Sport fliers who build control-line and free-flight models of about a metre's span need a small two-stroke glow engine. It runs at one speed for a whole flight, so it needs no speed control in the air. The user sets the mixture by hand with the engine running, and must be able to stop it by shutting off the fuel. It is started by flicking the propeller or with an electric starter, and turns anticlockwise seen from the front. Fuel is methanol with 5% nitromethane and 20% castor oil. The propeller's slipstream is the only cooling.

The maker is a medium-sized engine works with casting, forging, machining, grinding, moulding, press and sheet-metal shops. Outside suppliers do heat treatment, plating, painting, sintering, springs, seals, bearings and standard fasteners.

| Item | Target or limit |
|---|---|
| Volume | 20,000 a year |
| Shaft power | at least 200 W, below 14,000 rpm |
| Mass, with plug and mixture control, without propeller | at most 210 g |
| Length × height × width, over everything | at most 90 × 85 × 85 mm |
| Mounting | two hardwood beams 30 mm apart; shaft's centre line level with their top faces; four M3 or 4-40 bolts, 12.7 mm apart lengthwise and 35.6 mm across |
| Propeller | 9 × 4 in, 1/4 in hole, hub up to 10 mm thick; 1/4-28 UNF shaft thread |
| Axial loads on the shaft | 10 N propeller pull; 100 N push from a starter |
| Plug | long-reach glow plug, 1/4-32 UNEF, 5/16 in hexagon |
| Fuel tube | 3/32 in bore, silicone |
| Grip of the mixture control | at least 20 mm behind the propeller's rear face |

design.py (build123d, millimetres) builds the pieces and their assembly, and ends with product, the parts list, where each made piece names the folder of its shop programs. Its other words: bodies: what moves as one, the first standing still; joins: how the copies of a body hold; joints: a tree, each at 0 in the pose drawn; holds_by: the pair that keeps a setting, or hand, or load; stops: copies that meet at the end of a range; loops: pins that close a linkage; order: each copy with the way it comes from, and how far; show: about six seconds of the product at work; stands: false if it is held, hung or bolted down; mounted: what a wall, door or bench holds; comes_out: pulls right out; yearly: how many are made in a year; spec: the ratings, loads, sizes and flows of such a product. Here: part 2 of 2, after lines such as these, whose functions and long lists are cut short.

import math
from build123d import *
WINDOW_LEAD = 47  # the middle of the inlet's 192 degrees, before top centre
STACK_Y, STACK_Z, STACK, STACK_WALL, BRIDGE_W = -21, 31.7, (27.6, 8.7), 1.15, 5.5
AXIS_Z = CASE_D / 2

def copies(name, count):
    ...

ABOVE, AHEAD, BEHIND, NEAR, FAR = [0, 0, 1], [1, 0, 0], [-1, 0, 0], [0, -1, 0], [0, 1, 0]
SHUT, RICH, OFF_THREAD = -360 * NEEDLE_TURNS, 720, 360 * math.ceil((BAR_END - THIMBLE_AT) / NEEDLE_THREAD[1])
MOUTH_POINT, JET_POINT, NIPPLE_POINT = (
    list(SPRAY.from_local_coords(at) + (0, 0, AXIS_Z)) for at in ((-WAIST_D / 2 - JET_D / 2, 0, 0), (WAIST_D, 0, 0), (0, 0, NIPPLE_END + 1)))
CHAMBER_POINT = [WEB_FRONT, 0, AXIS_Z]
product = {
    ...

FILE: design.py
    "order": [
        {"group": "extension", "steps": [{"put": ["Needle extension-1"]}, {"put": ["Needle knob-1"], "from": FAR, "travel": 10}]},
        {"group": "pin", "steps": [{"put": ["Wrist pin-1"]}, {"put": ["Pin pad-1"], "from": AHEAD, "travel": 10},
                                   {"put": ["Pin pad-2"], "from": BEHIND, "travel": 10}]},
        {"put": ["Crankcase-1"]},
        {"put": ["Main bush-1"], "from": BEHIND, "travel": 60},  # at any angle; its port is then drilled, its bore reamed and the case washed
        {"put": ["Crankshaft-1"], "from": BEHIND, "travel": 85},
        {"put": ["Connecting rod-1"], "path": [[-4.6, 0, 0], [0, 0, 40]]},
        {"put": ["Piston-1"], "from": ABOVE, "travel": 20},
        {"put": ["@pin"], "from": BEHIND, "travel": 30},
        {"put": ["Base gasket-1"], "from": ABOVE, "travel": 15},
        {"put": ["Cylinder-1"], "from": ABOVE, "travel": 40},
        {"put": ["Head gasket-1"], "from": ABOVE, "travel": 10},
        {"put": ["Head-1"], "from": ABOVE, "travel": 15},
        {"put": copies("Long head screw", 2) + copies("Short head screw", 4), "from": ABOVE, "travel": 30},
        {"put": ["Backplate gasket-1"], "from": BEHIND, "travel": 10},
        {"put": ["Backplate-1"], "from": BEHIND, "travel": 20},
        {"put": copies("Lock washer", 4), "from": BEHIND, "travel": 10},
        {"put": copies("Backplate screw", 4), "from": BEHIND, "travel": 15},
        {"put": ["Crank spacer-1"], "from": AHEAD, "travel": 30},
        {"put": ["Prop driver-1"], "from": AHEAD, "travel": 30},
        {"put": ["Prop washer-1"], "from": AHEAD, "travel": 25},
        {"put": ["Prop nut-1"], "from": AHEAD, "travel": 20},
        {"put": ["Spraybar-1"], "from": NEAR, "travel": 35},
        {"put": ["Needle spring-1"], "from": FAR, "travel": 15},
        {"put": ["Spraybar washer-1"], "from": FAR, "travel": 20},
        {"put": ["Spraybar nut-1"], "from": FAR, "travel": 20},
        {"put": ["Needle-1"], "from": FAR, "travel": 25},
        {"put": ["Thimble-1"], "from": FAR, "travel": 20},  # soldered 1.6 clear of the nut, while the needle stands on its seat
        {"put": ["@extension"], "from": FAR, "travel": 10},
        {"put": ["Plug washer-1"], "from": ABOVE, "travel": 10},
        {"put": ["Glow plug-1"], "from": ABOVE, "travel": 15},
    ],
    "show": [{"move": {"needle": RICH}, "seconds": 1}, {"move": {"shaft": 360}, "seconds": 2},
             {"move": {"shaft": 2160, "needle": 0}, "seconds": 3, "steady": True}],
    "stands": False,
    "mounted": ["Crankcase-1"],  # its bolts come up through the beams, as the stack overhangs one lug
    "spec": {  # 0.205 N m is the mean torque; each firing gives about 2.2
        "size": [81, 74, 74],
        "grams": 184,
        "mates": [["Crankshaft-1", "1/4-28"], ["Head-1", "1/4-32"]],
        "loads": [{"joint": "shaft", "newton_metres": 0.205}, {"on": "Prop driver-1", "newtons": 10, "way": AHEAD},
                  {"in": "Cylinder-1", "bar": 30}],
        "flows": [  # "air" is fuel and air on the way in, and burnt gas on the way out
            {"of": "fuel", "in": NIPPLE_POINT, "out": JET_POINT, "open": {"needle": RICH}, "shut": {"needle": SHUT}},
            {"of": "air", "in": MOUTH_POINT, "out": CHAMBER_POINT, "open": {"shaft": 360 - WINDOW_LEAD}, "shut": {"shaft": 180 - WINDOW_LEAD}, "bore": 4},
            {"of": "air", "in": CHAMBER_POINT, "out": [BRIDGE_W, STACK_Y + 1, AXIS_Z + STACK_Z], "open": {"shaft": 180}, "shut": {"shaft": 90}, "bore": 2}],
    },
}
